**Kick-off: mini digital metal gear servo**

Our customer is a brand that sells online to model builders and makers of small robots. It needs a mini servo for control surfaces, steering links and light joints. Its returns today are mostly stripped gears, burnt motors and torn leads, so those matter most. We plan for 50,000 a year.

**Performance**
- 180° of travel, set by the usual hobby pulse, on 6.0 to 8.4 V.
- At 8.4 V: 1.13 N·m at stall for a few seconds (5.75 kg on a 20 mm horn), 0.38 N·m in intermittent work, and 428°/s unloaded.
- Lost motion at the output of 1° at most.
- A horn turned by hand to the end of its travel must meet a solid stop. Nothing has to hold with the power off.

**Fit**
- The tray has a 33 × 17.3 mm cut-out. The servo may be tilted in, lead end first. Four mounting screws sit on a 39 × 8 mm pattern, in the usual rubber grommets for 4.4 mm holes.
- At most 27 mm below the tray's top face, 15 mm above it, and 50 mm overall length.
- Horns have the 25-tooth, 5.9 mm spline and an M3 screw.
- The lead ends in a three-way JR plug at 2.54 mm pitch, reaches a receiver 220 mm away, and survives a 20 N tug.
- At most 35 g with the lead.

It works in dry, sometimes dusty places. Water protection is not asked for. A repairer should be able to open it with a screwdriver.

This is a mid-priced product: cost matters, but not at the expense of the gears. We make small plastic and metal parts and cut our own gears. Our smallest hob is module 0.3, and we cannot grind a bore under 3 mm.

**Design reasoning**

**1. What stall does to a servo this small**

On a 20 mm horn, 1.13 N·m is 1.13 / 0.020 = 56.5 N sideways on the spline. A 13 mm brushed motor with bonded NdFeB magnets should give 8 mN·m at 8.4 V: 8.4 V / 5.25 Ω = 1.6 A, at 5 mN·m per amp. With 70% efficiency the train must reduce by 1.13 / (0.008 × 0.7) = 202:1. Stall also puts 1.6² × 5.1 = 13 W into a 7.5 g motor, so it can last only seconds.

**2. Motor and sensor side by side, gears on a deck above**

The cut-out allows a case of 32.4 × 16.8 mm. The motor is 15.5 mm long over its bosses and the room is about 14.3 mm wide, so it cannot lie across. Lying lengthwise it would need a right-angle mesh. I stand it upright at x = 7.65, with a 9 mm potentiometer beside it under the output at x = −8.2. All shafts are then parallel and all gears are spur gears.

**3. Four stages folded on to four lines**

Three equal stages would need 5.9:1 each, or a last wheel of about 28 mm on a 12-tooth, module 0.4 pinion. With the last stage at 2.67:1, the other two would need 8.7:1, or a 17.4 mm wheel even at module 0.2. Neither fits the case. Four stages fit: 61/10 × 53/15 × 35/10 × 32/12 = 201.2.

The first and third gears share a pin at x = 0.6. The second wheel is 10.56 mm across in a 14.6 mm room, so it can move only 2 mm off the centre plane, and it has to sit over the motor pinion. A hood on the deck therefore bridges the pinion and carries a short pin. The second gear is a bell that covers this hood, and the first wheel reaches the pinion through a window.

**4. Teeth that do not strip**

The last mesh carries 1.13 / 0.0064 = 177 N. Over 3.2 mm of face at module 0.4 that is 138 MPa before any bending leverage, more than acetal's strength. Root stress is estimated at up to 740 MPa, still to be tested. All gears are hardened steel.

Using module 0.3 throughout would bring every mesh within our hobs, but a 61-tooth wheel would then be over 18 mm across. The first two meshes stay at module 0.2 and are moulded in metal. The third gear can be hobbed. Its pinion and wheel are separate pieces, because a hob cannot run out past the larger wheel. The wheel is pressed on a 4.03 mm spigot, and its 4 mm bore is large enough for us to grind.

The middle pin is 1.8 mm, hardened, with an estimated 650 MPa at stall. A 1.5 mm pin would see 650 × (1.8/1.5)³ = 1,120 MPa. A 2.2 mm pin would cut the rim under the first pinion from 0.46 to 0.26 mm.

**5. Holding the output shaft**

A 6 × 10 × 2.5 ball bearing sits in the lid, its middle 6.85 mm below the spline's top. Below, the gear runs on a brass ring on a braced tower of the deck. With horn and tooth forces opposed, the worst case, the ring takes about 228 N on 5.97 × 1.6 mm, or 24 MPa. A second ball bearing would have less play, but the ring costs less and suits a slow swing.

Output wheel, journal and spline are one piece of 420 stainless. The hub is 6.5 mm, which leaves 0.2 mm to the third wheel.

**6. Stops and position sensing**

A 1.6 mm hardened pin in the output gear meets blocks in the lid at ±100°, 10° beyond the travel. At 5.4 mm radius it sees 1.13 / 0.0054 = 209 N. The potentiometer has 220° of track, so the stops come first. Its shaft passes up through the tower into a ribbed slot that grips its flats without slack. A magnetic sensor would not wear, but would need a second board under the gears, or a magnet on a long shaft down to the main one.

**7. A plastic case that keeps the centres**

An aluminium middle would cool the motor better and hold centres more closely, at twice the density and more machining. I choose PA6-GF30 with 1.1 mm walls. The seats of output and motor are held in a 0.11 mm zone from the middle pin. Brass bushes spread the loads of the middle pin's ends and of the short pin's upper end. A 1 mm lip locates the lid. Four 1.6 × 25 screws from below clamp all three mouldings.

**8. Board and lead**

The board is 27.2 × 13.4 × 0.8 mm FR4, soldered to the motor's tags 0.5 mm under its cap. A resettable fuse that holds 0.75 A lies ahead of the bridge, so a lasting 1.6 A stall opens it without help from the controller. A thermistor on the motor lets the controller cut back earlier.

Three 1.2 mm wires leave through a TPE grommet, whose inner flange takes a tug. Three thin sensor wires lie in a loop, so the board can be drawn out with them on. No wire enters the gear chamber.

**Making, at 50,000 a year**
- Top case, middle case, bottom cover: injection moulded PA6-GF30. They need draft, cored posts and even walls. The lid's parting steps up to the underside of the tabs.
- Grommet: moulded TPE, with a slide for the lead's slot.
- Motor pinion, first and second gear: metal injection moulded 42CrMo4, hardened. Running bores are reamed before hardening, as we cannot grind them.
- Output gear: metal injection moulded, since its spline is finer than our hobs; then turned, tapped, hardened and ground.
- Third pinion (16MnCr5) and third wheel (42CrMo4): turned, hobbed, hardened, ground.
- Bushes and journal ring: turned brass.
- Label: die-cut PET film.
- Control board: two-layer FR4, placed and reflowed in a panel.
- Bought: motor, potentiometer, ball bearing, pins, screws, plug.

**Assembly**
1. Bond the pinion to the motor and the stop pin into the output gear. Press the third wheel on its pinion.
2. Press the lower bush, journal ring and short pin into the deck. Press two bushes and the bearing into the lid.
3. Fit the potentiometer from below with its screw.
4. Slide the first gear in from the side and push the middle pin through it.
5. Fit the motor from below, with two M1.6 screws from above.
6. Grease the pins and the ring. Add the second gear, then the output gear with the sensor held at mid-track, then the third gear. Grease the teeth, and slide the lid on.
7. Thread and glue the lead in its grommet, and solder lead, sensor wires and motor tags. Bond the thermistor to the motor.
8. Close the cover, drive four screws, calibrate, test, and apply the label.

For service, the same four screws free the cover and lid. Changing the motor also means unsoldering its two tags, freeing the thermistor bonded to it, and lifting out the third and second gears to reach its screws.

**Check against the brief**
- Travel 180°: met by the gears, with stops at ±100°; the controller's program that ties it to the pulse isn't in the model yet.
- 6.0 to 8.4 V: to be tested on the board.
- Stall 1.13 N·m: 0.008 × 201.2 × 0.7 = 1.13 when cold, with no margin. 25 K of heat adds 10% to the winding's resistance and leaves 1.03, a miss, so it needs fewer turns of thicker wire, and a fuse and bridge to suit; to be tested on motor samples.
- 0.38 N·m in work: motor heat in a closed plastic case is to be tested. It draws 0.38 / (201.2 × 0.7 × 0.005) = 0.54 A; whether the warm fuse holds that has to be worked out.
- 428°/s: 14,500 rpm / 201.2 = 432°/s before gear drag, which may take only 1%; fewer turns would help here too; to be tested.
- Burnt motors: not shown. The fuse's trip time must be compared with the winding's heating, also at 6.0 V, where stall draws only 1.14 A.
- Stripped gears: not shown. The teeth's fatigue and shock strength must be set against the 740 MPa.
- Lost motion 1°: missed, at an estimated 1.3°. Tooth backlash gives about 0.45°; play in pins and journal gives the rest. An output centre moulded 0.05 mm wide adds 2 × 0.05 × tan 20° / 6.4 = 0.0057 rad, or 0.3°. Before release, that centre must be moulded closer, and the gears must sit closer on their pins and the output gear on its brass ring, until backlash and play together stay within 1.0° at the widest centre; the fits have to be worked out, and may cost us mould corrections, sorted pins or honed bores. The model doesn't have the closer centre or the closer fits yet.
- Solid stop: the nylon block meets about 1.2 mm of the pin's width, so it sees 209 / (1.2 × 2.6) = 67 MPa; to be tested, with hand impact.
- Cut-out: met by the case, 32.4 × 16.8 mm in 33 × 17.3. The grommet stands out 2.9 mm, so the servo has to be tilted in. From the grommet's top to the far lower edge is √(32.1² + 5.75²) = 32.6 mm, which passes the 33 mm of a thin tray; a thick one is to be tested.
- Below and above the tray: met, 23.8 of 27 and 13.3 of 15 mm from the tabs' underside, as long as the rubber grommets lift the tabs by no more than 1.7 mm. Length: met, 44 of 50 mm.
- Mounting pattern, spline, horn screw and plug: met, with 4.4 mm holes at 39 × 8 mm, 25 teeth on 5.9 mm, M3, and three ways at 2.54 mm.
- Lead: met, 250 mm for 220. The 20 N tug is to be tested.
- Mass 35 g: the pieces add up to about 29 g with the plug, plus about 2 g of wire, so the specification is 31 g with the lead. That is inside the limit; to be weighed.
- Dust: the lip helps at the upper seam, but the shaft has no seal; the open bearing needs a shield above it, to be drawn before release; to be tested.
- Opening with a screwdriver: met, by four cross-recessed screws.
- Hob and grinding limits: met; the finest hobbed teeth are module 0.3, the smallest ground bore 4 mm.
- Cost: not costed.

Two weak spots remain. Moulded centres 0.05 mm wide drop the first mesh's contact ratio from 1.34 to about 1.08, which will be heard, and 0.04 mm of play in the motor's pilot can take it to 0.9; that seat must be held closer. The last mesh has no crowning, so at stall it bears harder at one end; the third pinion must be crowned.

design.py (build123d, millimetres) builds the pieces and their assembly, and ends with product, the parts list, where each made piece names the folder of its shop programs. Its other words: bodies: what moves as one, the first standing still; joins: how the copies of a body hold; joints: a tree, each at 0 in the pose drawn; couples: gears, screws, belts and cables; cables: drawn only; order: each copy with the way it comes from, and how far; show: about six seconds of the product at work; yearly: how many are made in a year; spec: the ratings, loads, sizes and flows of such a product; drives: what moves each axis; tools: tool points with their payload; tolerances: datums, sizes and fits that matter, by piece. Part 1 of 2:

FILE: design.py
"""Mini digital servo with metal gears: 180 degrees, 6.0 to 8.4 V, 1.13 N m at stall."""

import math
from collections import namedtuple

from build123d import *


# ---- Case. Heights named _Z are measured from the base.
LENGTH, WIDTH, HEIGHT = 32.4, 16.8, 30.9
CORNER_R = 1.0
WALL = 1.1
DRAFT, TEXTURE_DRAFT, SHUT_OFF_DRAFT = 0.5, 1.0, 3.5
EDGE_R = 0.2
LEAD_IN, SMALL_LEAD_IN = 0.3, 0.2
RIB = 0.8
ROOM_R, FLOOR_R = 0.4, 0.25
LOWER_SEAM_Z, UPPER_SEAM_Z, SHOULDER_Z = 5.5, 19.0, 29.9
PANEL_LENGTH, PANEL_WIDTH = 29.8, 14.4
BOSS_D, BOSS_Z = 12.7, 32.4
CAP_D, CAP_Z = 10.1, 32.9
SHAFT_HOLE_D = 6.2
LABEL_X, LABEL_LENGTH, LABEL_WIDTH, LABEL_R = 4.1, 7.2, 11.2, 0.6
LABEL_THICK, RECESS_DEPTH, RECESS_PLAY = 0.1, 0.2, 0.1

# Mounting tabs: the 39 x 8 pattern of mini servos
TAB_SPAN, TAB_WIDTH, TAB_THICK, TAB_Z, TAB_R, TAB_EDGE_R = 44.0, 16.0, 2.1, 23.8, 0.9, 0.15
MOUNT_PITCH_X, MOUNT_PITCH_Y, MOUNT_HOLE_D, MOUNT_SLOT = 39.0, 8.0, 4.4, 2.9
UNDER_TAB_X, UNDER_TAB_STEP = 15.0, 0.04

# Case screws, and the corner posts that they pass through
SCREW_X, SCREW_Y, SCREW_D, SCREW_LENGTH, SCREW_THREAD = 14.5, 6.7, 1.6, 25.0, 8.0
SCREW_CLEAR_D, SCREW_PILOT_D, POST_R = 1.8, 1.25, 1.7
PILOT_FROM_Z, PILOT_MOUTH_D, PILOT_DEPTH = 21.5, 1.3, 7.3
NOTCH_X, NOTCH_Y, NOTCH_DEPTH = 13.0, 5.2, 1.0
SCREW_HEAD, SCREW_TIP = (2.5, 0.6), (1.0, 0.8)  # JCIS No. 0 pan head

# A lip locates the lid; four tongues locate the cover, and the board lies against their ends when it is soldered to the motor
LIP_HEIGHT, LIP_PLAY, SILL_HEIGHT = 1.0, 0.05, 0.2
TONGUE_X, TONGUE_Y = 11.7, 6.2

# ---- Gear train: 61/10 x 53/15 x 35/10 x 32/12 = 201.2 : 1
# From the motor on, the meshes have 0.035, 0.035, 0.03 and 0.03 of backlash and contact ratios of 1.34, 1.45, 1.39 and 1.31.
# The moulded seats are toleranced from the middle pin. Lost motion at the output is 1.3 degrees.
Gear = namedtuple("Gear", "module teeth shift tip_d")
PRESSURE_ANGLE = 20
BACKLASH = 0.01  # off each tooth; the wheels' shifts give the rest
MOTOR_PINION, FIRST_WHEEL = Gear(0.2, 10, 0.4, 2.52), Gear(0.2, 61, -0.75, 12.3)
FIRST_PINION, SECOND_WHEEL = Gear(0.2, 15, 0.6, 3.6), Gear(0.2, 53, -1.18, 10.56)
SECOND_PINION, THIRD_WHEEL = Gear(0.3, 10, 0.52, 3.86), Gear(0.3, 35, -0.72, 10.7)
THIRD_PINION, OUTPUT_WHEEL = Gear(0.4, 12, 0.5, 5.98), Gear(0.4, 32, -0.54, 13.1)
OUTPUT_X = -8.2
OUTPUT_CENTRES, PIN_CENTRES, MOTOR_CENTRES = 8.8, 6.7, 7.05  # each from the middle pin
MIDDLE_X = OUTPUT_X + OUTPUT_CENTRES
SHORT_X, MOTOR_X = MIDDLE_X + PIN_CENTRES, MIDDLE_X + MOTOR_CENTRES
SEAT_POSITION = 0.11  # the zone for the moulded seats of output and motor, from the middle pin
SPIGOT_BAND, SHORT_SOCKET_BAND, PILOT_BAND, BEARING_SEAT_BAND = (-0.05, 0.025), (-0.03, 0.035), (-0.02, 0.055), (-0.045, 0.05)  # under and over their diameters
PLAY = 0.05
GEAR_END_PLAY, OUTPUT_END_PLAY, PIN_END_PLAY = 0.1, 0.15, 0.1  # at each thrust face
RUNNING_PLAY = 0.02  # on the radius, inside bought units

# Gear pins. The middle pin is a push fit in a knurled bush at each end; at stall it is bent to 650 MPa at most.
# The short pin is a light press in the hood, and its loaded end is a push fit in a bush of the lid, which shuts it in.
Bush = namedtuple("Bush", "d bore_d boss_d")
MIDDLE_PIN_D, MIDDLE_PIN_LENGTH, SHORT_PIN_D, SHORT_PIN_LENGTH, PIN_CHAMFER = 1.8, 12.0, 1.2, 8.0, 0.1
MIDDLE_BORE_D, SHORT_BORE_D, SHORT_SOCKET_D = 1.82, 1.22, 1.19  # in the gears, and in the hood
PIN_BUSH, SHORT_BUSH = Bush(4.0, 1.81, 5.8), Bush(2.4, 1.21, 4.2)
BUSH_LENGTH, BUSH_PRESS, BUSH_CHAMFER, BUSH_PROUD = 1.7, 0.03, 0.15, 0.2
DECK_THICK = 1.2
DECK_UNDER_Z = UPPER_SEAM_Z - DECK_THICK
LOWER_BUSH_Z, MIDDLE_PIN_Z, SHORT_PIN_Z, PIN_REST_D = 17.6, 17.8, 21.7, 1.5
SOCKET_TOP_Z = MIDDLE_PIN_Z + MIDDLE_PIN_LENGTH + PIN_END_PLAY
UPPER_BUSH_Z = SOCKET_TOP_Z - BUSH_LENGTH

# First gear, low on the middle pin. It slides in flat from the side, with room all along its way
FIRST_Z = LOWER_BUSH_Z + BUSH_LENGTH + GEAR_END_PLAY
FIRST_FACE, FIRST_HEIGHT, FIRST_ROOM = 1.0, 2.9, 0.3
FIRST_WAY = FIRST_WHEEL.tip_d + 2 * FIRST_ROOM

# Third gear, high on the middle pin: a wheel pressed on the spigot of its pinion
THIRD_Z = FIRST_Z + FIRST_HEIGHT + GEAR_END_PLAY
THIRD_FACE = 2.2
THIRD_WHEEL_Z = UPPER_BUSH_Z - GEAR_END_PLAY - THIRD_FACE
THIRD_PINION_FACE = THIRD_WHEEL_Z - THIRD_Z
THIRD_BORE_D, THIRD_PRESS, SPIGOT_CHAMFER = 4.0, 0.03, 0.15

# Hood over the motor pinion, and the bell-shaped second gear that covers it
HOOD_D, HOOD_FLAT, HOOD_BORE_D, HOOD_INSIDE_Z, HOOD_TOP_Z = 5.1, 1.4, 3.0, 20.9, 23.5
SECOND_Z, SECOND_FACE = 20.8, 1.2
BELL_D, BELL_BORE_D, BELL_TOP_Z = 6.9, 5.5, 24.7
NECK_D, SECOND_PINION_Z = 4.0, 25.5
BELL_ROOF_Z, SECOND_TOP_Z = HOOD_TOP_Z + GEAR_END_PLAY, UPPER_BUSH_Z - GEAR_END_PLAY

# Output gear. Spline: the 25-tooth, 5.9 mm servo standard, with an M3 horn screw
OUTPUT_Z, OUTPUT_FACE = 22.3, 3.3
HUB_D = 6.5
JOURNAL_D, JOURNAL_TOP_Z = 5.995, 33.1  # g5: the bearing slides on with the lid
SPLINE_D, SPLINE_ROOT_D, SPLINE_TEETH, SPLINE_TOP_Z = 5.9, 5.15, 25, 37.1
SPLINE_LAND, SPLINE_GAP, SPLINE_CHAMFER, RUN_OUT_Z, RUN_OUT = 0.2, 0.1, 0.35, 33.4, 0.7
THREAD_D, THREAD_PITCH, COUNTERSINK_D = 3.0, 0.5, 3.8
THREAD_DEPTH, DRILL_DEPTH = 5.0, 6.5
KEY_WIDTH, KEY_LENGTH, KEY_DEPTH = 1.6, 2.8, 2.9
KEY_RIB_PITCH, KEY_RIB_R, KEY_RIB_RAMP, KEY_GRIP = 1.4, 0.2, 0.8, 0.015

# Lower bearing of the output: a turned brass ring, pressed on the spigot of a braced tower of the deck. Its end takes the downward thrust
SEAT_D, RING_D, RING_BORE_D, RING_LENGTH, RING_PRESS = 6.0, 5.97, 4.5, 2.5, 0.06
TOWER_D, TOWER_BORE_D, TOWER_TOP_Z, SPIGOT_TOP_Z = 6.0, 2.9, 21.9, 24.3
BRACE_THICK, BRACE_FLAT, BRACE_END_Z = 2.0, 4.5, 20.6
SEAT_DEPTH = TOWER_TOP_Z + RING_LENGTH + OUTPUT_END_PLAY - OUTPUT_Z

# Travel and hard stops
TRAVEL, STOP_ANGLE = 90, 100
STOP_PIN_D, STOP_PIN_LENGTH, STOP_HOLE_D, STOP_HOLE_DEPTH, STOP_HOLE_POINT, STOP_RADIUS = 1.6, 5.0, 1.65, 2.1, 0.5, 5.4
STOP_PIN_Z = OUTPUT_Z + OUTPUT_FACE - STOP_HOLE_DEPTH
STOP_BLOCK_LENGTH, STOP_BLOCK_Y, STOP_BLOCK_Z, STOP_CORE_D = 4.2, 4.7, 25.9, 1.2
STOP_FOOT_LENGTH, STOP_FOOT_Y = 2.0, 6.5

# Ball bearing MR106, 6 x 10 x 2.5
BEARING_BORE, BEARING_D, BEARING_WIDTH, BEARING_Z = 6.0, 10.0, 2.5, 29.0
INNER_RING_D, OUTER_RING_BORE, BEARING_SEAT_D, RING_RELIEF = 7.2, 8.8, 9.98, 0.2
CEILING_Z, VAULT_Z, VAULT_FROM_X = 28.9, 29.8, -1.5

# Brushed motor, 13 mm can: two M1.6 holes at 9 mm, one locating hole, and a flat on the shaft
MOTOR_D, MOTOR_LENGTH, MOTOR_Z, MOTOR_SHAFT_D, MOTOR_SHAFT_FLAT = 13.0, 13.5, 17.0, 1.0, 0.4
MOTOR_BOSS_D, MOTOR_BOSS, MOTOR_PILOT_D, MOTOR_TAIL, MOTOR_SHIELD = 4.0, 1.0, 4.02, 1.0, 2.6
MOTOR_SCREW_Y, MOTOR_SCREW_LENGTH = 4.5, 4.0
PEG_X, PEG_D, PEG_HEIGHT = 4.5, 1.4, 1.0
MOTOR_TAG_Y, MOTOR_TAG = 4.5, (1.0, 0.3, 2.0)
ARMATURE_D, ARMATURE_LENGTH, AIR_GAP = 8.6, 7.0, 0.25
PINION_Z, PINION_FACE, PINION_SOCKET, PINION_GAP = 18.7, 1.9, 1.5, 0.02  # the gap is for retaining compound
CRADLE_X, CRADLE_Y, CRADLE_Z, CRADLE_PLAY = MOTOR_X - 5.7, 3.4, 12.0, 0.1

# Potentiometer, 9 mm square, with a two-flat shaft and a fixing lug. Its shaft has more end play than the output gear
POT_SIZE, POT_HEIGHT, POT_SHAFT_D, POT_FLATS, POT_SHAFT_TOP_Z = 9.0, 6.5, 2.5, 1.5, 27.0
POT_END_PLAY, POT_FLATS_Z, POT_WEDGE, POT_SLOT = 0.25, 24.0, 0.6, (0.5, 0.8)
POT_EAR_X, POT_EAR_D, POT_EAR_THICK, POT_SCREW_LENGTH = 6.2, 3.2, 2.0, 5.0
POT_TAG_X, POT_TAG_PITCH, POT_TAG = -3.8, 2.5, (0.3, 0.9, 1.5)
POT_RIB_PITCH, POT_RIB_HEIGHT, POT_PLAY = 5.0, 2.8, 0.05
POT_UNDER_Z = DECK_UNDER_Z - POT_HEIGHT

# Control board: 0.5 under the motor's brush cap, with no part between them; the bridge on its underside clears the cover by 0.2
BOARD_LENGTH, BOARD_WIDTH, BOARD_THICK, BOARD_Z = 27.2, 13.4, 0.8, 2.2
BOARD_RELIEF_R, BOARD_BOSS_HOLE_D, TAG_HOLE_D, LEAD_HOLE_D, SENSOR_HOLE_D = 2.0, 4.4, 1.3, 0.7, 0.5
LEAD_PADS = [(-11.4, 1.6 * side) for side in (1, 0, -1)]  # ground, supply, signal
SENSOR_PADS = [(-1.2 + 1.4 * k, -5.0) for k in range(3)]  # 3.3 V, wiper, ground
TAG_PADS = [(MOTOR_X, -MOTOR_TAG_Y), (MOTOR_X, MOTOR_TAG_Y)]
BOARD_RIB_X, BOARD_PLAY = -8.5, 0.2
BOARD_TOP_Z = BOARD_Z + BOARD_THICK

# Grommet and lead
WIRE_D = 1.2
SENSOR_WIRE_D = 0.7
GROMMET_NECK, GROMMET_SQUEEZE = (4.8, 2.7), 0.3
GROMMET_FLANGE, FLANGE_THICK, FLANGE_R = (6.0, 3.5), 0.8, 0.8
INNER_FLANGE, INNER_FLANGE_THICK = (6.8, 4.7), 1.0
NOSE_ROOT, NOSE_TIP, NOSE_LENGTH, NOSE_R = (5.3, 2.9), (4.9, 2.5), 2.1, 0.8
NOSE_SEAM_WIDTH, NOSE_SEAM_PROUD = 0.3, 0.1
LEAD_Z = 4.0

# JR plug: three ways at 2.54 mm
PLUG_LENGTH, PLUG_WIDTH, PLUG_THICK, PLUG_PITCH, PLUG_KEY = 14.0, 7.9, 2.6, 2.54, 0.6
CONTACT_LENGTH, CONTACT_SIZE, CONTACT_PIN = 11.0, 1.6, 0.7
PLUG_AT = (-24.0, -43.0, PLUG_THICK / 2)


def slope(degrees):
    return math.tan(math.radians(degrees))


def polar(radius, degrees):
    return radius * math.cos(math.radians(degrees)), radius * math.sin(math.radians(degrees))


def level(z, base=0.0):
    """The plane at height z, in a piece whose own origin lies at height base."""
    return Plane.XY.offset(z - base)


def case_inset(z):
    """How far the wall stands in at height z: the case is widest at its upper seam."""
    return (z - UPPER_SEAM_Z) * slope(TEXTURE_DRAFT) if z > UPPER_SEAM_Z else (UPPER_SEAM_Z - z) * slope(DRAFT)


SCREW_PLACES = [(sx * SCREW_X, sy * SCREW_Y) for sx in (-1, 1) for sy in (-1, 1)]
LOWER_INSET = case_inset(LOWER_SEAM_Z)
GROMMET_X = -LENGTH / 2 + LOWER_INSET
UP = (Align.CENTER, Align.CENTER, Align.MIN)
DOWN = (Align.CENTER, Align.CENTER, Align.MAX)
FLIPPED = (180, 0, 0)


def case_outline(plane, inset=0.0):
    with BuildSketch(plane) as outline:
        RectangleRounded(LENGTH - 2 * inset, WIDTH - 2 * inset, CORNER_R - inset)
    return outline.sketch


def room_outline(plane, inset, post_r=POST_R, tongues=False):
    """The room inside the walls, less the four screw posts and the ribs that end in tongues."""
    with BuildSketch(plane) as room:
        Rectangle(LENGTH - 2 * inset, WIDTH - 2 * inset)
        with Locations(*[(x + math.copysign(POST_R, x), y + math.copysign(POST_R, y)) for x, y in SCREW_PLACES]):
            RectangleRounded(2 * (POST_R + post_r), 2 * (POST_R + post_r), post_r, mode=Mode.SUBTRACT)
        if tongues:
            with GridLocations(2 * (TONGUE_X + POST_R), 2 * (TONGUE_Y + POST_R), 2, 2):
                Rectangle(2 * POST_R, 2 * POST_R, mode=Mode.SUBTRACT)
        fillet([v for v in room.vertices() if min(LENGTH / 2 - abs(v.X), WIDTH / 2 - abs(v.Y)) < inset + 1e-4], ROOM_R)
    return room.sketch


def gear_outline(plane, gear, turn=0.0, solid_gaps=()):
    """Involute teeth with fully rounded roots, the first centred on +x before the turn. Gap k follows tooth k."""
    pressure = math.radians(PRESSURE_ANGLE)
    pitch_r = gear.module * gear.teeth / 2
    base_r, root_r, tip_r = pitch_r * math.cos(pressure), pitch_r - (1.25 - gear.shift) * gear.module, gear.tip_d / 2
    thickness = gear.module * (math.pi / 2 + 2 * gear.shift * math.tan(pressure)) - BACKLASH

    def half_tooth(radius):
        roll = math.acos(min(1.0, base_r / radius))
        return math.degrees(thickness / (2 * pitch_r) + math.tan(pressure) - pressure - math.tan(roll) + roll)

    # The root is one arc that touches the root circle and blends into both flanks
    step, centre_r = 360 / gear.teeth, root_r
    for _ in range(40):
        half_gap = math.radians(step / 2 - half_tooth(centre_r))
        centre_r = root_r + base_r * half_gap
    unwound = math.sqrt(max(centre_r ** 2 - base_r ** 2, 0)) - (centre_r - root_r)
    below_base = math.radians(step / 2 - half_tooth(base_r))
    blend_r = math.hypot(base_r, unwound) if unwound > 0 else root_r * math.cos(below_base) / (1 - math.sin(below_base))

    flank = [(r, half_tooth(r)) for r in (blend_r + (tip_r - blend_r) * k / 4 for k in range(5))]
    gaps = [k for k in range(gear.teeth) if k not in solid_gaps]
    with BuildSketch(plane) as outline:
        with BuildLine():
            for gap, following in zip(gaps, gaps[1:] + [gaps[0] + gear.teeth]):
                at, land_end = turn + gap * step, turn + following * step
                falling = [polar(r, at + a) for r, a in reversed(flank)]
                rising = [polar(r, at + step - a) for r, a in flank]
                Spline(*falling)
                ThreePointArc(falling[-1], polar(root_r, at + step / 2), rising[0])
                Spline(*rising)
                ThreePointArc(rising[-1], polar(tip_r, (at + step + land_end) / 2), polar(tip_r, land_end + flank[-1][1]))
        make_face()
    return outline.sketch


def spline_outline(plane):
    """Straight-flanked serrations."""
    step = 360 / SPLINE_TEETH
    land, foot = math.degrees(SPLINE_LAND / SPLINE_D), step / 2 - math.degrees(SPLINE_GAP / SPLINE_ROOT_D)
    tooth = ((SPLINE_ROOT_D, -foot), (SPLINE_D, -land), (SPLINE_D, land), (SPLINE_ROOT_D, foot))
    with BuildSketch(plane) as outline:
        Polygon(*[polar(d / 2, k * step + a) for k in range(SPLINE_TEETH) for d, a in tooth], align=None)
    return outline.sketch


def turned(*points):
    """Half a section through the z axis, as (radius, height), ready to revolve."""
    with BuildSketch(Plane.XZ) as half:
        Polygon(*points, align=None)
    return half.sketch


def drafted(outline, height, angle=DRAFT):
    """A prism on a level outline, upward or downward, that narrows by the draft angle."""
    prisms = []
    for face in outline.faces():
        with BuildPart() as prism:
            extrude(face, height, dir=(0, 0, 1))
            draft([f for f in prism.faces() if abs(f.normal_at().Z) < 0.5], level(face.center().Z), math.copysign(1, height) * angle)
        prisms.append(prism.part)
    return prisms


def chamber(outline, depth):
    """What a core takes out of a case: drafted, and rounded where its walls meet its floor."""
    with BuildPart() as core:
        add(drafted(outline, depth))
        fillet(rim(core, outline.face().center().Z + depth), FLOOR_R)
    return core.part


def rim(part, z):
    """The outer edges of the upward or downward faces at height z."""
    flats = [f for f in part.faces().filter_by(Plane.XY) if abs(f.center().Z - z) < 1e-4]
    return [edge for face in flats for edge in face.outer_wire().edges()]


def lead_in(diameter, size=LEAD_IN):
    """The cone that opens a bore at z = 0; the bore runs toward +z."""
    return Solid.make_cone(diameter / 2 + size, diameter / 2, size)


def make_top_case():
    """The lid of the gear chamber. Origin: the middle of its rim."""
    base = UPPER_SEAM_Z
    with BuildPart() as lid:
        # Body, raised panel and two-step boss
        extrude(case_outline(Plane.XY), SHOULDER_Z - base, taper=TEXTURE_DRAFT)
        fillet(rim(lid, SHOULDER_Z - base), EDGE_R)
        with BuildSketch(level(SHOULDER_Z, base)):
            RectangleRounded(PANEL_LENGTH, PANEL_WIDTH, CORNER_R)
        extrude(amount=HEIGHT - SHOULDER_Z, taper=TEXTURE_DRAFT)
        fillet(rim(lid, HEIGHT - base), EDGE_R)
        for diameter, foot, top in ((BOSS_D, HEIGHT, BOSS_Z), (CAP_D, BOSS_Z, CAP_Z)):
            with BuildSketch(level(foot, base)), Locations((OUTPUT_X, 0)):
                Circle(diameter / 2)
            extrude(amount=top - foot, taper=TEXTURE_DRAFT)
            fillet(rim(lid, top - base), EDGE_R)
        with BuildSketch(level(HEIGHT, base)), Locations((LABEL_X, 0)):
            RectangleRounded(LABEL_LENGTH + 2 * RECESS_PLAY, LABEL_WIDTH + 2 * RECESS_PLAY, LABEL_R + RECESS_PLAY)
        extrude(amount=-RECESS_DEPTH, mode=Mode.SUBTRACT)

        # Under the tabs the end walls lean the other way, as the core forms them
        with BuildPart(mode=Mode.SUBTRACT):
            extrude(under_tab_outline(), WIDTH, both=True)
            add(drafted(case_outline(level(TAB_Z, base), case_inset(TAB_Z) + UNDER_TAB_STEP), base - TAB_Z), mode=Mode.SUBTRACT)

        # Mounting tabs with their slotted holes
        with BuildSketch(level(TAB_Z, base), mode=Mode.PRIVATE) as tabs:
            RectangleRounded(TAB_SPAN, TAB_WIDTH, TAB_R)
            with GridLocations(MOUNT_PITCH_X, MOUNT_PITCH_Y, 2, 2):
                Circle(MOUNT_HOLE_D / 2, mode=Mode.SUBTRACT)
            with GridLocations(TAB_SPAN, MOUNT_PITCH_Y, 2, 2):
                Rectangle(TAB_SPAN - MOUNT_PITCH_X, MOUNT_SLOT, mode=Mode.SUBTRACT)
            fillet([v for v in tabs.vertices() if abs(abs(abs(v.Y) - MOUNT_PITCH_Y / 2) - MOUNT_SLOT / 2) < 1e-4], EDGE_R)
        with BuildPart() as ears:
            add(drafted(tabs.sketch, TAB_THICK))
            fillet(rim(ears, TAB_Z + TAB_THICK - base), TAB_EDGE_R)

        # Gear chamber, with a lead-in for the lip and a ribbed vault
        add(chamber(room_outline(Plane.XY, WALL), CEILING_Z - base), mode=Mode.SUBTRACT)
        chamfer(lid.faces().sort_by(Axis.Z)[0].inner_wires()[0].edges(), SMALL_LEAD_IN)
        with BuildSketch(level(CEILING_Z, base)):
            with Locations((VAULT_FROM_X, 0)):
                RectangleRounded(SCREW_X - POST_R - WALL / 2 - VAULT_FROM_X, PANEL_WIDTH - 2 * WALL, CORNER_R, align=(Align.MIN, Align.CENTER))
            Rectangle(LENGTH, RIB, mode=Mode.SUBTRACT)
            with Locations((MIDDLE_X, 0), (SHORT_X, 0)):
                Rectangle(RIB, WIDTH, mode=Mode.SUBTRACT)
        extrude(amount=VAULT_Z - CEILING_Z, mode=Mode.SUBTRACT)

        # Sockets for the bushes of both pins. The bushes stand proud, so that no gear touches a boss
        mouth = UPPER_BUSH_Z + BUSH_PROUD
        for x, bush in ((MIDDLE_X, PIN_BUSH), (SHORT_X, SHORT_BUSH)):
            socket_r = (bush.d - BUSH_PRESS) / 2
            with Locations((x, 0, mouth - base)):
                Cylinder(bush.boss_d / 2, SOCKET_TOP_Z - mouth, align=UP)
                Cylinder(socket_r, SOCKET_TOP_Z - mouth, align=UP, mode=Mode.SUBTRACT)
                Cone(socket_r + LEAD_IN / 3, socket_r, LEAD_IN, align=UP, mode=Mode.SUBTRACT)

        # Bearing seat: its shoulder touches the outer ring only
        with Locations((OUTPUT_X, 0, CEILING_Z - base)):
            seat_depth = BEARING_Z + BEARING_WIDTH - CEILING_Z
            Cylinder(BEARING_SEAT_D / 2, seat_depth, align=UP, mode=Mode.SUBTRACT)
            add(lead_in(BEARING_SEAT_D), mode=Mode.SUBTRACT)
            Cylinder(OUTER_RING_BORE / 2, seat_depth + RING_RELIEF, align=UP, mode=Mode.SUBTRACT)
            Cylinder(SHAFT_HOLE_D / 2, CAP_Z - CEILING_Z, align=UP, mode=Mode.SUBTRACT)

        # Two cored blocks, each with a seat that the stop pin meets beyond the end of travel; they guide the bearing in
        pin_x, pin_y = polar(STOP_RADIUS, 180 - STOP_ANGLE)
        block_x, wall_y, guide_d = pin_x + EDGE_R, WIDTH / 2 - WALL, BEARING_D + 2 * PLAY
        with BuildSketch(level(CEILING_Z + LEAD_IN, base)), Locations((OUTPUT_X, 0)):
            with GridLocations(0, STOP_BLOCK_Y + wall_y, 1, 2), Locations((block_x, 0)):
                Rectangle(STOP_BLOCK_LENGTH, wall_y - STOP_BLOCK_Y, align=(Align.MIN, Align.CENTER))
            with GridLocations(0, STOP_FOOT_Y + wall_y, 1, 2), Locations((block_x, 0)):
                Rectangle(STOP_FOOT_LENGTH, wall_y - STOP_FOOT_Y, align=(Align.MAX, Align.CENTER))
            Circle(guide_d / 2, mode=Mode.SUBTRACT)
            with Locations((pin_x, pin_y), (pin_x, -pin_y)):
                Circle(STOP_HOLE_D / 2, mode=Mode.SUBTRACT)
            with GridLocations(0, 2 * (wall_y - STOP_CORE_D / 2 - EDGE_R), 1, 2), Locations((block_x + 0.6 * STOP_BLOCK_LENGTH, 0)):
                Circle(STOP_CORE_D / 2, mode=Mode.SUBTRACT)
        extrude(amount=STOP_BLOCK_Z - CEILING_Z - LEAD_IN)
        with Locations((OUTPUT_X, 0, STOP_BLOCK_Z - base)):
            add(lead_in(guide_d), mode=Mode.SUBTRACT)

        # Stepped holes for the thread-forming screws
        with Locations(*SCREW_PLACES):
            Cylinder(SCREW_CLEAR_D / 2, PILOT_FROM_Z - LEAD_IN - base, align=UP, mode=Mode.SUBTRACT)
            with Locations((0, 0, PILOT_FROM_Z - base)):
                Cone(SCREW_CLEAR_D / 2, PILOT_MOUTH_D / 2, LEAD_IN, align=DOWN, mode=Mode.SUBTRACT)
                Cone(PILOT_MOUTH_D / 2, PILOT_MOUTH_D / 2 - PILOT_DEPTH * slope(DRAFT), PILOT_DEPTH, align=UP, mode=Mode.SUBTRACT)
    return lid.part


def under_tab_outline(reach=TAB_SPAN):
    """Seen from the side: where the lid's parting steps up to the underside of the tabs."""
    rise = TAB_Z - UPPER_SEAM_Z
    with BuildSketch(Plane.XZ) as steps:
        Polygon((UNDER_TAB_X, 0), (reach, 0), (reach, rise), (UNDER_TAB_X + rise * slope(SHUT_OFF_DRAFT), rise), align=None)
        mirror(about=Plane.YZ)
    return steps.sketch


def window_outline(plane):
    """The opening under the hood's roof: the pinion's bore, and the window toward the first wheel."""
    from_x = SHORT_X - HOOD_FLAT - PLAY
    with BuildSketch(plane) as window:
        with Locations((MOTOR_X, 0)):
            Circle(HOOD_BORE_D / 2)
        with Locations((from_x, 0)):
            Rectangle(MIDDLE_X + FIRST_WAY / 2 - from_x, HOOD_D + 2 * PLAY, align=(Align.MIN, Align.CENTER))
    return window.sketch


def make_middle_case():
    """Gear deck above, motor and sensor room below. Origin: the middle of its lower rim."""
    base = LOWER_SEAM_Z
    inside_y = WIDTH / 2 - LOWER_INSET - WALL
    with BuildPart() as case:
        # Walls and deck
        add(drafted(case_outline(level(UPPER_SEAM_Z, base)), base - UPPER_SEAM_Z))
        add(chamber(room_outline(Plane.XY, LOWER_INSET + WALL, tongues=True), DECK_UNDER_Z - base), mode=Mode.SUBTRACT)

        # Tongues in the four corners of the cover, down to the board
        to_x, to_y = SCREW_X - POST_R - LIP_PLAY, inside_y - LIP_PLAY
        with BuildSketch(), GridLocations(TONGUE_X + to_x, TONGUE_Y + to_y, 2, 2):
            RectangleRounded(to_x - TONGUE_X, to_y - TONGUE_Y, ROOM_R - LIP_PLAY)
        extrude(amount=BOARD_TOP_Z - base)
        chamfer(rim(case, BOARD_TOP_Z - base), LEAD_IN / 2)

        # Lip that leads the lid on, cut down to a sill where the first wheel slides in
        with BuildPart() as lip:
            extrude(room_outline(level(UPPER_SEAM_Z, base), WALL + LIP_PLAY, POST_R + LIP_PLAY), LIP_HEIGHT)
            chamfer(rim(lip, UPPER_SEAM_Z + LIP_HEIGHT - base), LEAD_IN)
            with Locations((0, 0, UPPER_SEAM_Z - base)):
                Box(LENGTH - 2 * (WALL + LIP_PLAY + RIB), WIDTH - 2 * (WALL + LIP_PLAY + RIB), LIP_HEIGHT, align=UP, mode=Mode.SUBTRACT)
                with Locations((MIDDLE_X, 0, SILL_HEIGHT)):
                    Box(FIRST_WAY, WIDTH, LIP_HEIGHT, align=UP, mode=Mode.SUBTRACT)

        # Tower under the output gear, flat on its unloaded side to clear the first wheel, and the spigot for the journal ring
        with BuildSketch(level(UPPER_SEAM_Z, base)):
            with Locations((OUTPUT_X, 0)):
                Circle(TOWER_D / 2)
            with Locations((MIDDLE_X, 0)):
                Rectangle(FIRST_WAY, WIDTH, mode=Mode.SUBTRACT)
        extrude(amount=TOWER_TOP_Z - UPPER_SEAM_Z, taper=DRAFT)
        with Locations((OUTPUT_X, 0, TOWER_TOP_Z - base)):
            Cylinder((RING_BORE_D + RING_PRESS) / 2, SPIGOT_TOP_Z - TOWER_TOP_Z, align=UP)
        chamfer(rim(case, SPIGOT_TOP_Z - base), LEAD_IN)

        # Braces from the tower toward three walls
        for heading, wall in (((0, 1, 0), WIDTH / 2), ((0, -1, 0), WIDTH / 2), ((-1, 0, 0), LENGTH / 2 + OUTPUT_X)):
            reach, height = wall - WALL - LIP_PLAY - RIB / 2, TOWER_TOP_Z - UPPER_SEAM_Z
            with BuildSketch(Plane((OUTPUT_X, 0, UPPER_SEAM_Z - base), x_dir=heading, z_dir=Vector(heading).cross(Vector(0, 0, 1)))):
                Polygon((0, 0), (reach, 0), (reach, BRACE_END_Z - UPPER_SEAM_Z), (BRACE_FLAT, height), (0, height), align=None)
            extrude(amount=BRACE_THICK / 2, both=True)

        # Way for the sensor's shaft
        with BuildSketch(level(DECK_UNDER_Z, base)), Locations((OUTPUT_X, 0)):
            Circle(TOWER_BORE_D / 2)
        extrude(amount=SPIGOT_TOP_Z - DECK_UNDER_Z, taper=DRAFT, mode=Mode.SUBTRACT)
        with Locations((OUTPUT_X, 0, DECK_UNDER_Z - base)):
            add(lead_in(TOWER_BORE_D - PLAY), mode=Mode.SUBTRACT)

        # Hood that bridges the motor pinion and carries the short pin
        with BuildSketch(level(UPPER_SEAM_Z, base)), Locations((SHORT_X, 0)):
            Circle(HOOD_D / 2)
            with Locations((-HOOD_FLAT, 0)):
                Rectangle(HOOD_D, HOOD_D, align=(Align.MAX, Align.CENTER), mode=Mode.SUBTRACT)
        extrude(amount=HOOD_TOP_Z - UPPER_SEAM_Z, taper=DRAFT)

        # Motor seat and bush boss under the deck
        with BuildSketch(level(DECK_UNDER_Z, base)):
            with Locations((MOTOR_X, 0)):
                Rectangle(2 * POST_R, 2 * inside_y)
                Circle(MOTOR_BOSS_D / 2 + 2 * RIB)
                SlotCenterPoint((PEG_X / 2, 0), (PEG_X, 0), PEG_D + RIB)
            with Locations((MIDDLE_X, 0)):
                Circle(PIN_BUSH.boss_d / 2)
                Rectangle(MOTOR_CENTRES, PIN_BUSH.d, align=(Align.MIN, Align.CENTER))
        extrude(amount=MOTOR_Z - DECK_UNDER_Z)

        # A peg lines the motor up with its screws, and lets it seat with the right polarity only
        with Locations((MOTOR_X + PEG_X, 0, MOTOR_Z - base)):
            Cylinder(PEG_D / 2, PEG_HEIGHT, align=DOWN)
        chamfer(rim(case, MOTOR_Z - PEG_HEIGHT - base), LEAD_IN)

        # Three ribs that guide the motor in
        with BuildSketch(level(DECK_UNDER_Z, base), mode=Mode.PRIVATE) as cradle:
            with GridLocations(0, CRADLE_Y + inside_y + WALL / 2, 1, 2), Locations((CRADLE_X, 0)):
                Rectangle(WALL, inside_y + WALL / 2 - CRADLE_Y)
            with Locations((MOTOR_X, 0)):
                Rectangle((LENGTH - WALL) / 2 - MOTOR_X, WALL, align=(Align.MIN, Align.CENTER))
                Circle(MOTOR_D / 2 + CRADLE_PLAY, mode=Mode.SUBTRACT)
        add(drafted(cradle.sketch, CRADLE_Z - DECK_UNDER_Z))

        # Ribs round the potentiometer, and the boss for its screw
        with BuildSketch(level(DECK_UNDER_Z, base)), Locations((OUTPUT_X, 0)):
            with GridLocations(POT_RIB_PITCH, 0, 2, 1):
                Rectangle(RIB, 2 * inside_y)
            with GridLocations(0, POT_RIB_PITCH, 1, 2):
                Rectangle(LENGTH / 2 - WALL + OUTPUT_X, RIB, align=(Align.MAX, Align.CENTER))
            Rectangle(POT_SIZE + 2 * POT_PLAY, POT_SIZE + 2 * POT_PLAY, mode=Mode.SUBTRACT)
        extrude(amount=-POT_RIB_HEIGHT)
        with Locations((OUTPUT_X + POT_EAR_X, 0, DECK_UNDER_Z - base)):
            Cone(POT_EAR_D / 2, POT_EAR_D / 2 + POT_PLAY, POT_HEIGHT - POT_EAR_THICK, align=DOWN)
        with Locations((OUTPUT_X + POT_EAR_X, 0, POT_UNDER_Z - base)):
            Cylinder(SCREW_PILOT_D / 2, POT_SCREW_LENGTH + 0.5, align=UP, mode=Mode.SUBTRACT)

        # Motor pilot, window and screw holes
        add(drafted(window_outline(level(MOTOR_Z, base)), HOOD_INSIDE_Z - MOTOR_Z), mode=Mode.SUBTRACT)
        with Locations((MOTOR_X, 0, MOTOR_Z - base)):
            Cylinder(MOTOR_PILOT_D / 2, MOTOR_BOSS + 2 * PLAY, align=UP, mode=Mode.SUBTRACT)
            add(lead_in(MOTOR_PILOT_D), mode=Mode.SUBTRACT)
            with GridLocations(0, 2 * MOTOR_SCREW_Y, 1, 2):
                Cylinder(SCREW_CLEAR_D / 2, UPPER_SEAM_Z - MOTOR_Z, align=UP, mode=Mode.SUBTRACT)

        # Sockets for the lower bush and the short pin, and the rest for the middle pin
        for x, socket_d, floor, mouth in ((MIDDLE_X, PIN_BUSH.d - BUSH_PRESS, LOWER_BUSH_Z, UPPER_SEAM_Z), (SHORT_X, SHORT_SOCKET_D, SHORT_PIN_Z, HOOD_TOP_Z)):
            with Locations((x, 0, mouth - base)):
                Cylinder(socket_d / 2, mouth - floor, align=DOWN, mode=Mode.SUBTRACT)
                Cone(socket_d / 2, socket_d / 2 + LEAD_IN / 2, LEAD_IN, align=DOWN, mode=Mode.SUBTRACT)
        with Locations((MIDDLE_X, 0, LOWER_BUSH_Z - base)):
            Cylinder(PIN_REST_D / 2, MIDDLE_PIN_Z - LOWER_BUSH_Z, align=UP)

        # Case screw holes, cored from both ends
        half, waist_r = (UPPER_SEAM_Z - base) / 2, SCREW_CLEAR_D / 2
        with Locations(*SCREW_PLACES), Locations((0, 0, half)):
            Cone(waist_r, waist_r + half * slope(DRAFT), half, align=UP, mode=Mode.SUBTRACT)
            Cone(waist_r + half * slope(DRAFT), waist_r, half, align=DOWN, mode=Mode.SUBTRACT)
    return case.part


def make_bottom_cover():
    """The tray under the board. Origin: the middle of its underside."""
    with BuildPart() as cover:
        add(drafted(case_outline(level(LOWER_SEAM_Z), LOWER_INSET), -LOWER_SEAM_Z))
        fillet(rim(cover, 0), EDGE_R)
        add(chamber(room_outline(level(LOWER_SEAM_Z), LOWER_INSET + WALL), WALL - LOWER_SEAM_Z), mode=Mode.SUBTRACT)

        # Shelves over the screw notches and a cross rib back the board against a knock
        with BuildSketch(level(WALL)):
            with GridLocations(2 * NOTCH_X + WIDTH / 2, 2 * NOTCH_Y + WIDTH / 2, 2, 2):
                RectangleRounded(WIDTH / 2 + 2 * WALL, WIDTH / 2 + 2 * WALL, POST_R + WALL)
            with Locations((BOARD_RIB_X, 0)):
                Rectangle(RIB, WIDTH)
            Rectangle(LENGTH - 2 * WALL, WIDTH - 2 * WALL, mode=Mode.INTERSECT)
        extrude(amount=BOARD_Z - BOARD_PLAY - WALL)

        # Corner notches for the screw heads
        with BuildSketch(level(NOTCH_DEPTH)), GridLocations(2 * NOTCH_X + WIDTH / 2, 2 * NOTCH_Y + WIDTH / 2, 2, 2):
            RectangleRounded(WIDTH / 2, WIDTH / 2, SCREW_X - NOTCH_X)
        extrude(amount=-NOTCH_DEPTH, mode=Mode.SUBTRACT)
        grip = LOWER_SEAM_Z - NOTCH_DEPTH
        with Locations(*SCREW_PLACES), Locations((0, 0, NOTCH_DEPTH)):
            Cone(SCREW_CLEAR_D / 2, SCREW_CLEAR_D / 2 + grip * slope(DRAFT), grip, align=UP, mode=Mode.SUBTRACT)

        # Notch for the grommet's neck
        with Locations((GROMMET_X, 0, LOWER_SEAM_Z)):
            Box(4 * WALL, *GROMMET_NECK, align=DOWN, mode=Mode.SUBTRACT)
    return cover.part


def make_grommet():
    """Strain relief. Origin: on the lead's axis, in the outer face of the wall; the nose points to -x."""
    groove, neck_top = WALL + PLAY, LOWER_SEAM_Z + GROMMET_SQUEEZE / 2 - LEAD_Z
    neck_height = GROMMET_NECK[1] + GROMMET_SQUEEZE
    with BuildPart() as grommet:
        with BuildSketch(Plane.YZ.offset(-FLANGE_THICK)):
            RectangleRounded(*NOSE_ROOT, NOSE_R)
        with BuildSketch(Plane.YZ.offset(-FLANGE_THICK - NOSE_LENGTH)):
            RectangleRounded(*NOSE_TIP, NOSE_R)
        loft()
        fillet(grommet.faces().sort_by(Axis.X)[0].edges(), EDGE_R)

        # The mould's seam runs along both sides of the nose
        with BuildSketch():
            side = [(-FLANGE_THICK, NOSE_ROOT[0] / 2 + NOSE_SEAM_PROUD), (LEAD_IN - FLANGE_THICK - NOSE_LENGTH, NOSE_TIP[0] / 2 + NOSE_SEAM_PROUD)]
            Polygon(*side, *[(x, -y) for x, y in reversed(side)], align=None)
        extrude(amount=NOSE_SEAM_WIDTH / 2, both=True)

        # Outer flange, and the larger inner one, centred on the neck, that takes a tug on the lead
        for face_x, middle, size, thick in ((-FLANGE_THICK, 0, GROMMET_FLANGE, FLANGE_THICK), (groove, neck_top - neck_height / 2, INNER_FLANGE, INNER_FLANGE_THICK)):
            with BuildPart() as flange:
                with BuildSketch(Plane.YZ.offset(face_x)), Locations((0, middle)):
                    RectangleRounded(*size, FLANGE_R)
                extrude(amount=thick)
                fillet(flange.faces().sort_by(Axis.X)[0 if face_x < 0 else -1].edges(), EDGE_R)

        # The neck is higher than its notch: closing the case squeezes it on the lead
        with Locations((groove / 2, 0, neck_top)):
            Box(groove, GROMMET_NECK[0], neck_height, align=DOWN)
        extrude(lead_slot_outline(), WIDTH, both=True, mode=Mode.SUBTRACT)
    return grommet.part


def lead_slot_outline():
    with BuildSketch(Plane.YZ) as slot:
        SlotOverall(3 * WIRE_D, WIRE_D)
    return slot.sketch


def make_label():
    with BuildPart() as label:
        with BuildSketch():
            RectangleRounded(LABEL_LENGTH, LABEL_WIDTH, LABEL_R)
        extrude(amount=LABEL_THICK)
    return label.part


def make_output_gear():
    """Wheel, journal and spline in one hardened piece. Origin: the middle of the wheel's underside."""
    base = OUTPUT_Z
    top, run_out, journal_top = SPLINE_TOP_Z - base, RUN_OUT_Z - base, JOURNAL_TOP_Z - base
    opposite = OUTPUT_WHEEL.teeth // 2
    with BuildPart() as gear:
        # Spline, its grooves running out above the journal
        extrude(spline_outline(Plane.XY.offset(run_out)), top - run_out)
        revolve(turned((SPLINE_D / 2 - SPLINE_CHAMFER, top), (SPLINE_D / 2 + SPLINE_CHAMFER, top), (SPLINE_D / 2 + SPLINE_CHAMFER, top - 3 * SPLINE_CHAMFER)), mode=Mode.SUBTRACT)
        neck_r = SPLINE_D / 2 + 0.01
        revolve(turned((0, OUTPUT_FACE), (HUB_D / 2, OUTPUT_FACE), (HUB_D / 2, BEARING_Z - base), (JOURNAL_D / 2, BEARING_Z - base), (JOURNAL_D / 2, journal_top - SMALL_LEAD_IN), (neck_r, journal_top),
                       (neck_r, run_out), (SPLINE_ROOT_D / 2 - PLAY, run_out + RUN_OUT), (0, run_out + RUN_OUT)))

        # Wheel: the two gaps beside the stop pin never mesh and stay solid
        extrude(gear_outline(Plane.XY, OUTPUT_WHEEL, solid_gaps=(opposite - 1, opposite)), OUTPUT_FACE)
        with Locations((-STOP_RADIUS, 0, STOP_PIN_Z - base)):
            Cylinder(STOP_HOLE_D / 2, STOP_HOLE_DEPTH, align=UP, mode=Mode.SUBTRACT)
            Cone(0, STOP_HOLE_D / 2, STOP_HOLE_POINT, align=DOWN, mode=Mode.SUBTRACT)

        # Underside: seat on the journal ring, and the slot that drives the sensor, with a funnel at its mouth
        Cylinder(SEAT_D / 2, SEAT_DEPTH, align=UP, mode=Mode.SUBTRACT)
        Cone(SEAT_D / 2 + LEAD_IN / 2, SEAT_D / 2, LEAD_IN, align=UP, mode=Mode.SUBTRACT)
        with BuildSketch(Plane.XY.offset(SEAT_DEPTH)):
            RectangleRounded(KEY_LENGTH, KEY_WIDTH, EDGE_R)
        extrude(amount=KEY_DEPTH, mode=Mode.SUBTRACT)
        roof = next(f for f in gear.faces().filter_by(Plane.XY) if abs(f.center().Z - SEAT_DEPTH) < 1e-4)
        chamfer(roof.inner_wires()[0].edges(), LEAD_IN)

        # Four parallel ribs, ramped at their ends, grip the flats of the sensor's shaft without slack and slide along them
        with Locations((0, 0, SEAT_DEPTH + LEAD_IN)), GridLocations(KEY_RIB_PITCH, POT_FLATS + 2 * (KEY_RIB_R - KEY_GRIP), 2, 2):
            Cone(KEY_RIB_R / 2, KEY_RIB_R, KEY_RIB_RAMP, align=UP)
            with Locations((0, 0, KEY_RIB_RAMP)):
                Cylinder(KEY_RIB_R, KEY_DEPTH - LEAD_IN - KEY_RIB_RAMP, align=UP)

        # Countersunk M3 for the horn screw
        core_r, sink = (THREAD_D - THREAD_PITCH) / 2, (COUNTERSINK_D - THREAD_D) / 2
        revolve(turned((0, top), (COUNTERSINK_D / 2, top), (THREAD_D / 2, top - sink), (THREAD_D / 2, top - THREAD_DEPTH), (core_r, top - THREAD_DEPTH), (core_r, top - DRILL_DEPTH),
                       (0, top - DRILL_DEPTH - core_r * slope(20))), mode=Mode.SUBTRACT)
    return gear.part


def make_third_pinion():
    """Case-hardened pinion of the last mesh, with the spigot for its wheel on top."""
    spigot_r, top = (THIRD_BORE_D + THIRD_PRESS) / 2, THIRD_PINION_FACE + THIRD_FACE
    with BuildPart() as pinion:
        extrude(gear_outline(Plane.XY, THIRD_PINION), THIRD_PINION_FACE)
        Cylinder(spigot_r, top, align=UP)
        chamfer(rim(pinion, top), SPIGOT_CHAMFER)
        Cylinder(MIDDLE_BORE_D / 2, top, align=UP, mode=Mode.SUBTRACT)
        add(lead_in(MIDDLE_BORE_D), mode=Mode.SUBTRACT)
    return pinion.part


def make_third_wheel():
    with BuildPart() as wheel:
        extrude(gear_outline(Plane.XY, THIRD_WHEEL), THIRD_FACE)
        Cylinder(THIRD_BORE_D / 2, THIRD_FACE, align=UP, mode=Mode.SUBTRACT)
        add(lead_in(THIRD_BORE_D, SPIGOT_CHAMFER), mode=Mode.SUBTRACT)
    return wheel.part


def make_second_gear():
    """Wheel, bell and pinion in one hardened piece; the bell covers the hood on the deck."""
    base = SECOND_Z
    with BuildPart() as gear:
        extrude(gear_outline(Plane.XY, SECOND_WHEEL), SECOND_FACE)
        Cylinder(BELL_D / 2, BELL_TOP_Z - base, align=UP)
        fillet(rim(gear, BELL_TOP_Z - base), 2 * EDGE_R)
        Cylinder(NECK_D / 2, SECOND_PINION_Z - base, align=UP)
        extrude(gear_outline(level(SECOND_PINION_Z, base), SECOND_PINION, turn=180 / SECOND_PINION.teeth), SECOND_TOP_Z - SECOND_PINION_Z)
        with BuildSketch():
            Circle(BELL_BORE_D / 2)
        extrude(amount=BELL_ROOF_Z - base, taper=DRAFT, mode=Mode.SUBTRACT)
        Cylinder(SHORT_BORE_D / 2, UPPER_BUSH_Z - base, align=UP, mode=Mode.SUBTRACT)
        with Locations((0, 0, BELL_ROOF_Z - base)):
            add(lead_in(SHORT_BORE_D), mode=Mode.SUBTRACT)
    return gear.part


def make_first_gear():
    """Wheel and pinion in one hardened piece."""
    with BuildPart() as gear:
        extrude(gear_outline(Plane.XY, FIRST_WHEEL), FIRST_FACE)
        extrude(gear_outline(Plane.XY.offset(FIRST_FACE), FIRST_PINION), FIRST_HEIGHT - FIRST_FACE)
        Cylinder(MIDDLE_BORE_D / 2, FIRST_HEIGHT, align=UP, mode=Mode.SUBTRACT)
        with Locations(Location((0, 0, FIRST_HEIGHT), FLIPPED)):
            add(lead_in(MIDDLE_BORE_D, SMALL_LEAD_IN), mode=Mode.SUBTRACT)
    return gear.part


def make_motor_pinion():
    """Hardened. Its blind socket is keyed on the shaft's flat and stops on the shaft's end, so that no press strains the rim."""
    tip_r = MOTOR_PINION.tip_d / 2
    with BuildPart() as pinion:
        extrude(gear_outline(Plane.XY, MOTOR_PINION, turn=180 / MOTOR_PINION.teeth), PINION_FACE)
        revolve(turned((tip_r - SMALL_LEAD_IN, PINION_FACE), (tip_r + PLAY, PINION_FACE), (tip_r + PLAY, PINION_FACE - SMALL_LEAD_IN - PLAY)), mode=Mode.SUBTRACT)
        with BuildSketch():
            Circle((MOTOR_SHAFT_D + PINION_GAP) / 2)
            with Locations((MOTOR_SHAFT_FLAT + PINION_GAP / 2, 0)):
                Rectangle(MOTOR_SHAFT_D, MOTOR_SHAFT_D, align=(Align.MIN, Align.CENTER), mode=Mode.SUBTRACT)
        extrude(amount=PINION_SOCKET, mode=Mode.SUBTRACT)
        chamfer(pinion.faces().sort_by(Axis.Z)[0].inner_wires()[0].edges(), PIN_CHAMFER)
    return pinion.part


def pin_bush(size):
    """Origin: the middle of the end that is pressed in. The pin enters at the thrust face."""
    with BuildPart() as bush:
        Cylinder(size.d / 2, BUSH_LENGTH, align=UP)
        chamfer(rim(bush, 0), BUSH_CHAMFER)
        Cylinder(size.bore_d / 2, BUSH_LENGTH, align=UP, mode=Mode.SUBTRACT)
        with Locations(Location((0, 0, BUSH_LENGTH), FLIPPED)):
            add(lead_in(size.bore_d, SMALL_LEAD_IN), mode=Mode.SUBTRACT)
    return bush.part


def make_pin_bush():
    return pin_bush(PIN_BUSH)


def make_short_pin_bush():
    return pin_bush(SHORT_BUSH)


def make_journal_ring():
    """The plain bearing in the output gear's underside."""
    with BuildPart() as ring:
        Cylinder(RING_D / 2, RING_LENGTH, align=UP)
        chamfer(rim(ring, RING_LENGTH), SMALL_LEAD_IN)
        Cylinder(RING_BORE_D / 2, RING_LENGTH, align=UP, mode=Mode.SUBTRACT)
    return ring.part

def make_control_board():
    """The bare board, relieved at the screw posts."""
    with BuildPart() as board:
        with BuildSketch():
            Rectangle(BOARD_LENGTH, BOARD_WIDTH)
            with Locations(*SCREW_PLACES):
                Circle(BOARD_RELIEF_R, mode=Mode.SUBTRACT)
            for places, diameter in (([(MOTOR_X, 0)], BOARD_BOSS_HOLE_D), (TAG_PADS, TAG_HOLE_D), (LEAD_PADS, LEAD_HOLE_D), (SENSOR_PADS, SENSOR_HOLE_D)):
                with Locations(*places):
                    Circle(diameter / 2, mode=Mode.SUBTRACT)
        extrude(amount=BOARD_THICK)
    return board.part


# ---- Bought parts


def make_motor_stator():
    """Steel can, magnets, and a nylon brush cap that carries the tags. Origin: the middle of the front face."""
    with BuildPart() as stator:
        Cylinder(MOTOR_D / 2, MOTOR_LENGTH, align=DOWN)
        fillet(stator.edges().filter_by(GeomType.CIRCLE), 2 * EDGE_R)
        with Locations((0, 0, MOTOR_BOSS)):
            Cylinder(MOTOR_BOSS_D / 2, MOTOR_BOSS + MOTOR_LENGTH + MOTOR_TAIL, align=DOWN)
            Cylinder(MOTOR_SHAFT_D / 2 + RUNNING_PLAY, MOTOR_BOSS + MOTOR_LENGTH + MOTOR_TAIL / 2, align=DOWN, mode=Mode.SUBTRACT)
        with Locations((0, 0, -MOTOR_SHIELD)):
            Cylinder(ARMATURE_D / 2 + AIR_GAP, MOTOR_LENGTH - MOTOR_SHIELD - MOTOR_TAIL, align=DOWN, mode=Mode.SUBTRACT)
        with GridLocations(0, 2 * MOTOR_SCREW_Y, 1, 2):
            Cylinder(SCREW_D / 2, MOTOR_SHIELD + AIR_GAP, align=DOWN, mode=Mode.SUBTRACT)
        with Locations((PEG_X, 0)):
            Cylinder((PEG_D + 2 * PLAY) / 2, PEG_HEIGHT + AIR_GAP, align=DOWN, mode=Mode.SUBTRACT)
        with Locations((0, 0, -MOTOR_LENGTH)), GridLocations(0, 2 * MOTOR_TAG_Y, 1, 2):
            Box(*MOTOR_TAG, align=DOWN)
    return stator.part


def make_motor_rotor():
    """Shaft, three-pole armature and commutator."""
    shaft_end = PINION_Z + PINION_SOCKET - MOTOR_Z
    with BuildPart() as rotor:
        with BuildSketch(Plane.XY.offset(-MOTOR_SHIELD - MOTOR_TAIL)):
            Circle(ARMATURE_D / 2)
            with PolarLocations(ARMATURE_D / 2, 3):
                SlotOverall(ARMATURE_D / 2, MOTOR_SHAFT_D, mode=Mode.SUBTRACT)
        extrude(amount=-ARMATURE_LENGTH)
        with Locations((0, 0, -MOTOR_SHIELD - PLAY)):
            Cylinder(1.5 * MOTOR_SHAFT_D, MOTOR_LENGTH - MOTOR_SHIELD - MOTOR_TAIL - 2 * PLAY, align=DOWN)
        with Locations((0, 0, -MOTOR_LENGTH)):
            Cylinder(MOTOR_SHAFT_D / 2, MOTOR_LENGTH + shaft_end, align=UP)
        chamfer(rim(rotor, shaft_end), 1.5 * PIN_CHAMFER)
        with Locations((MOTOR_SHAFT_FLAT + MOTOR_SHAFT_D / 2, 0, shaft_end)):
            Box(MOTOR_SHAFT_D, MOTOR_SHAFT_D, PINION_SOCKET + SMALL_LEAD_IN, align=DOWN, mode=Mode.SUBTRACT)
    return rotor.part


def make_potentiometer_body():
    """Origin: the middle of the face that lies against the deck."""
    with BuildPart() as body:
        with BuildSketch():
            RectangleRounded(POT_SIZE, POT_SIZE, 2 * EDGE_R)
        extrude(amount=-POT_HEIGHT)
        chamfer(rim(body, 0), LEAD_IN)
        with BuildSketch(Plane.XY.offset(-POT_HEIGHT)):
            SlotCenterPoint((POT_SIZE / 2, 0), (POT_EAR_X, 0), POT_EAR_D)
            with Locations((POT_EAR_X, 0)):
                Circle(SCREW_CLEAR_D / 2, mode=Mode.SUBTRACT)
        extrude(amount=POT_EAR_THICK)
        with Locations((POT_TAG_X, 0, -POT_HEIGHT)), GridLocations(0, POT_TAG_PITCH, 1, 3):
            Box(*POT_TAG, align=DOWN)
        Cylinder(POT_SHAFT_D / 2 + RUNNING_PLAY, POT_HEIGHT, align=DOWN, mode=Mode.SUBTRACT)
        with Locations((0, 0, -POT_HEIGHT / 2)):
            Cylinder(POT_SHAFT_D + AIR_GAP, WALL + 2 * POT_END_PLAY, mode=Mode.SUBTRACT)
    return body.part


def make_potentiometer_shaft():
    """Its flats end in a wedge that finds the gear's slot. A blade in the slot of its rear end holds it at mid-track."""
    top, flat, shaft_r = POT_SHAFT_TOP_Z - DECK_UNDER_Z, POT_FLATS / 2, POT_SHAFT_D / 2
    with BuildPart() as shaft:
        with Locations((0, 0, -POT_HEIGHT)):
            Cylinder(shaft_r, POT_HEIGHT + top, align=UP)
            Box(POT_SHAFT_D, *POT_SLOT, align=UP, mode=Mode.SUBTRACT)
        with Locations((0, 0, -POT_HEIGHT / 2)):
            Cylinder(POT_SHAFT_D, WALL)
        chamfer(rim(shaft, top), LEAD_IN)
        with BuildSketch(Plane.YZ):
            foot = POT_FLATS_Z - DECK_UNDER_Z
            Polygon((flat, foot), (POT_SHAFT_D, foot), (POT_SHAFT_D, top), (flat - LEAD_IN, top), (flat, top - POT_WEDGE), align=None)
            mirror(about=Plane.YZ)
        extrude(amount=POT_SHAFT_D, both=True, mode=Mode.SUBTRACT)
    return shaft.part


def make_bearing_inner_ring():
    with BuildPart() as ring:
        Cylinder(INNER_RING_D / 2, BEARING_WIDTH, align=UP)
        Cylinder(BEARING_BORE / 2, BEARING_WIDTH, align=UP, mode=Mode.SUBTRACT)
        chamfer(ring.edges().filter_by(GeomType.CIRCLE), RING_RELIEF / 2)
    return ring.part


def make_bearing_outer_ring():
    """With the room of its balls and cage."""
    with BuildPart() as ring:
        Cylinder(BEARING_D / 2, BEARING_WIDTH, align=UP)
        chamfer(ring.edges().filter_by(GeomType.CIRCLE), RING_RELIEF / 2)
        Cylinder(INNER_RING_D / 2 + RUNNING_PLAY, BEARING_WIDTH, align=UP, mode=Mode.SUBTRACT)
        with Locations((0, 0, 0), (0, 0, BEARING_WIDTH)):
            Cylinder(OUTER_RING_BORE / 2, 2 * RING_RELIEF, mode=Mode.SUBTRACT)
    return ring.part


def dowel(diameter, length):
    """Hardened and ground, with broken ends."""
    with BuildPart() as pin:
        Cylinder(diameter / 2, length, align=UP)
        chamfer(pin.edges().filter_by(GeomType.CIRCLE), PIN_CHAMFER)
    return pin.part


def pan_screw(length, head_d, head_height, tip_d, tip_length):
    """Cross-recessed pan head; the shank points to -z."""
    with BuildPart() as screw:
        Cylinder(head_d / 2, head_height, align=UP)
        fillet(rim(screw, head_height), 0.4 * head_height)
        revolve(turned((0, 0), (0, -length), (tip_d / 2, -length), (SCREW_D / 2, tip_length - length), (SCREW_D / 2, 0)))
        with BuildSketch(Plane.XY.offset(head_height)):
            Rectangle(head_d / 2, SCREW_D / 4)
            Rectangle(SCREW_D / 4, head_d / 2)
        extrude(amount=-0.6 * head_height, mode=Mode.SUBTRACT)
    return screw.part


def make_middle_pin():
    return dowel(MIDDLE_PIN_D, MIDDLE_PIN_LENGTH)


def make_short_pin():
    return dowel(SHORT_PIN_D, SHORT_PIN_LENGTH)


def make_stop_pin():
    return dowel(STOP_PIN_D, STOP_PIN_LENGTH)


def make_case_screw():
    return pan_screw(SCREW_LENGTH, *SCREW_HEAD, *SCREW_TIP)


def make_sensor_screw():
    """Tapping screw 1.6 x 5."""
    return pan_screw(POT_SCREW_LENGTH, 3.0, 1.33, 0.3, 1.28)


def make_motor_screw():
    """ISO 7045 M1.6 x 4."""
    return pan_screw(MOTOR_SCREW_LENGTH, 3.2, 1.3, 1.2, 0.2)


def make_plug_housing():
    """Keyed by two chamfers. Origin: the middle of the face where the wires enter; it points to +x."""
    along = (Align.MIN, Align.CENTER, Align.CENTER)
    with BuildPart() as housing:
        Box(PLUG_LENGTH, PLUG_WIDTH, PLUG_THICK, align=along)
        chamfer(housing.edges().filter_by(Axis.X).group_by(Axis.Z)[0], PLUG_KEY)
        with GridLocations(0, PLUG_PITCH, 1, 3):
            Box(PLUG_LENGTH - RIB, CONTACT_SIZE, CONTACT_SIZE, align=along, mode=Mode.SUBTRACT)
            Box(PLUG_LENGTH, CONTACT_PIN + LEAD_IN, CONTACT_PIN + LEAD_IN, align=along, mode=Mode.SUBTRACT)
            with Locations((PLUG_LENGTH * 0.6, 0, 0)):
                Box(PLUG_PITCH, CONTACT_SIZE, PLUG_THICK, align=UP, mode=Mode.SUBTRACT)
    return housing.part


def make_plug_contact():
    """Crimp socket for a 0.64 mm square pin."""
    with BuildPart() as contact:
        Box(CONTACT_LENGTH, CONTACT_SIZE, CONTACT_SIZE, align=(Align.MIN, Align.CENTER, Align.CENTER))
        with Locations((CONTACT_LENGTH, 0, 0)):
            Box(CONTACT_LENGTH, CONTACT_PIN, CONTACT_PIN, mode=Mode.SUBTRACT)
    return contact.part


# ---- Wiring

CONTACT_X = PLUG_AT[0] + PLUG_LENGTH - RIB - CONTACT_LENGTH
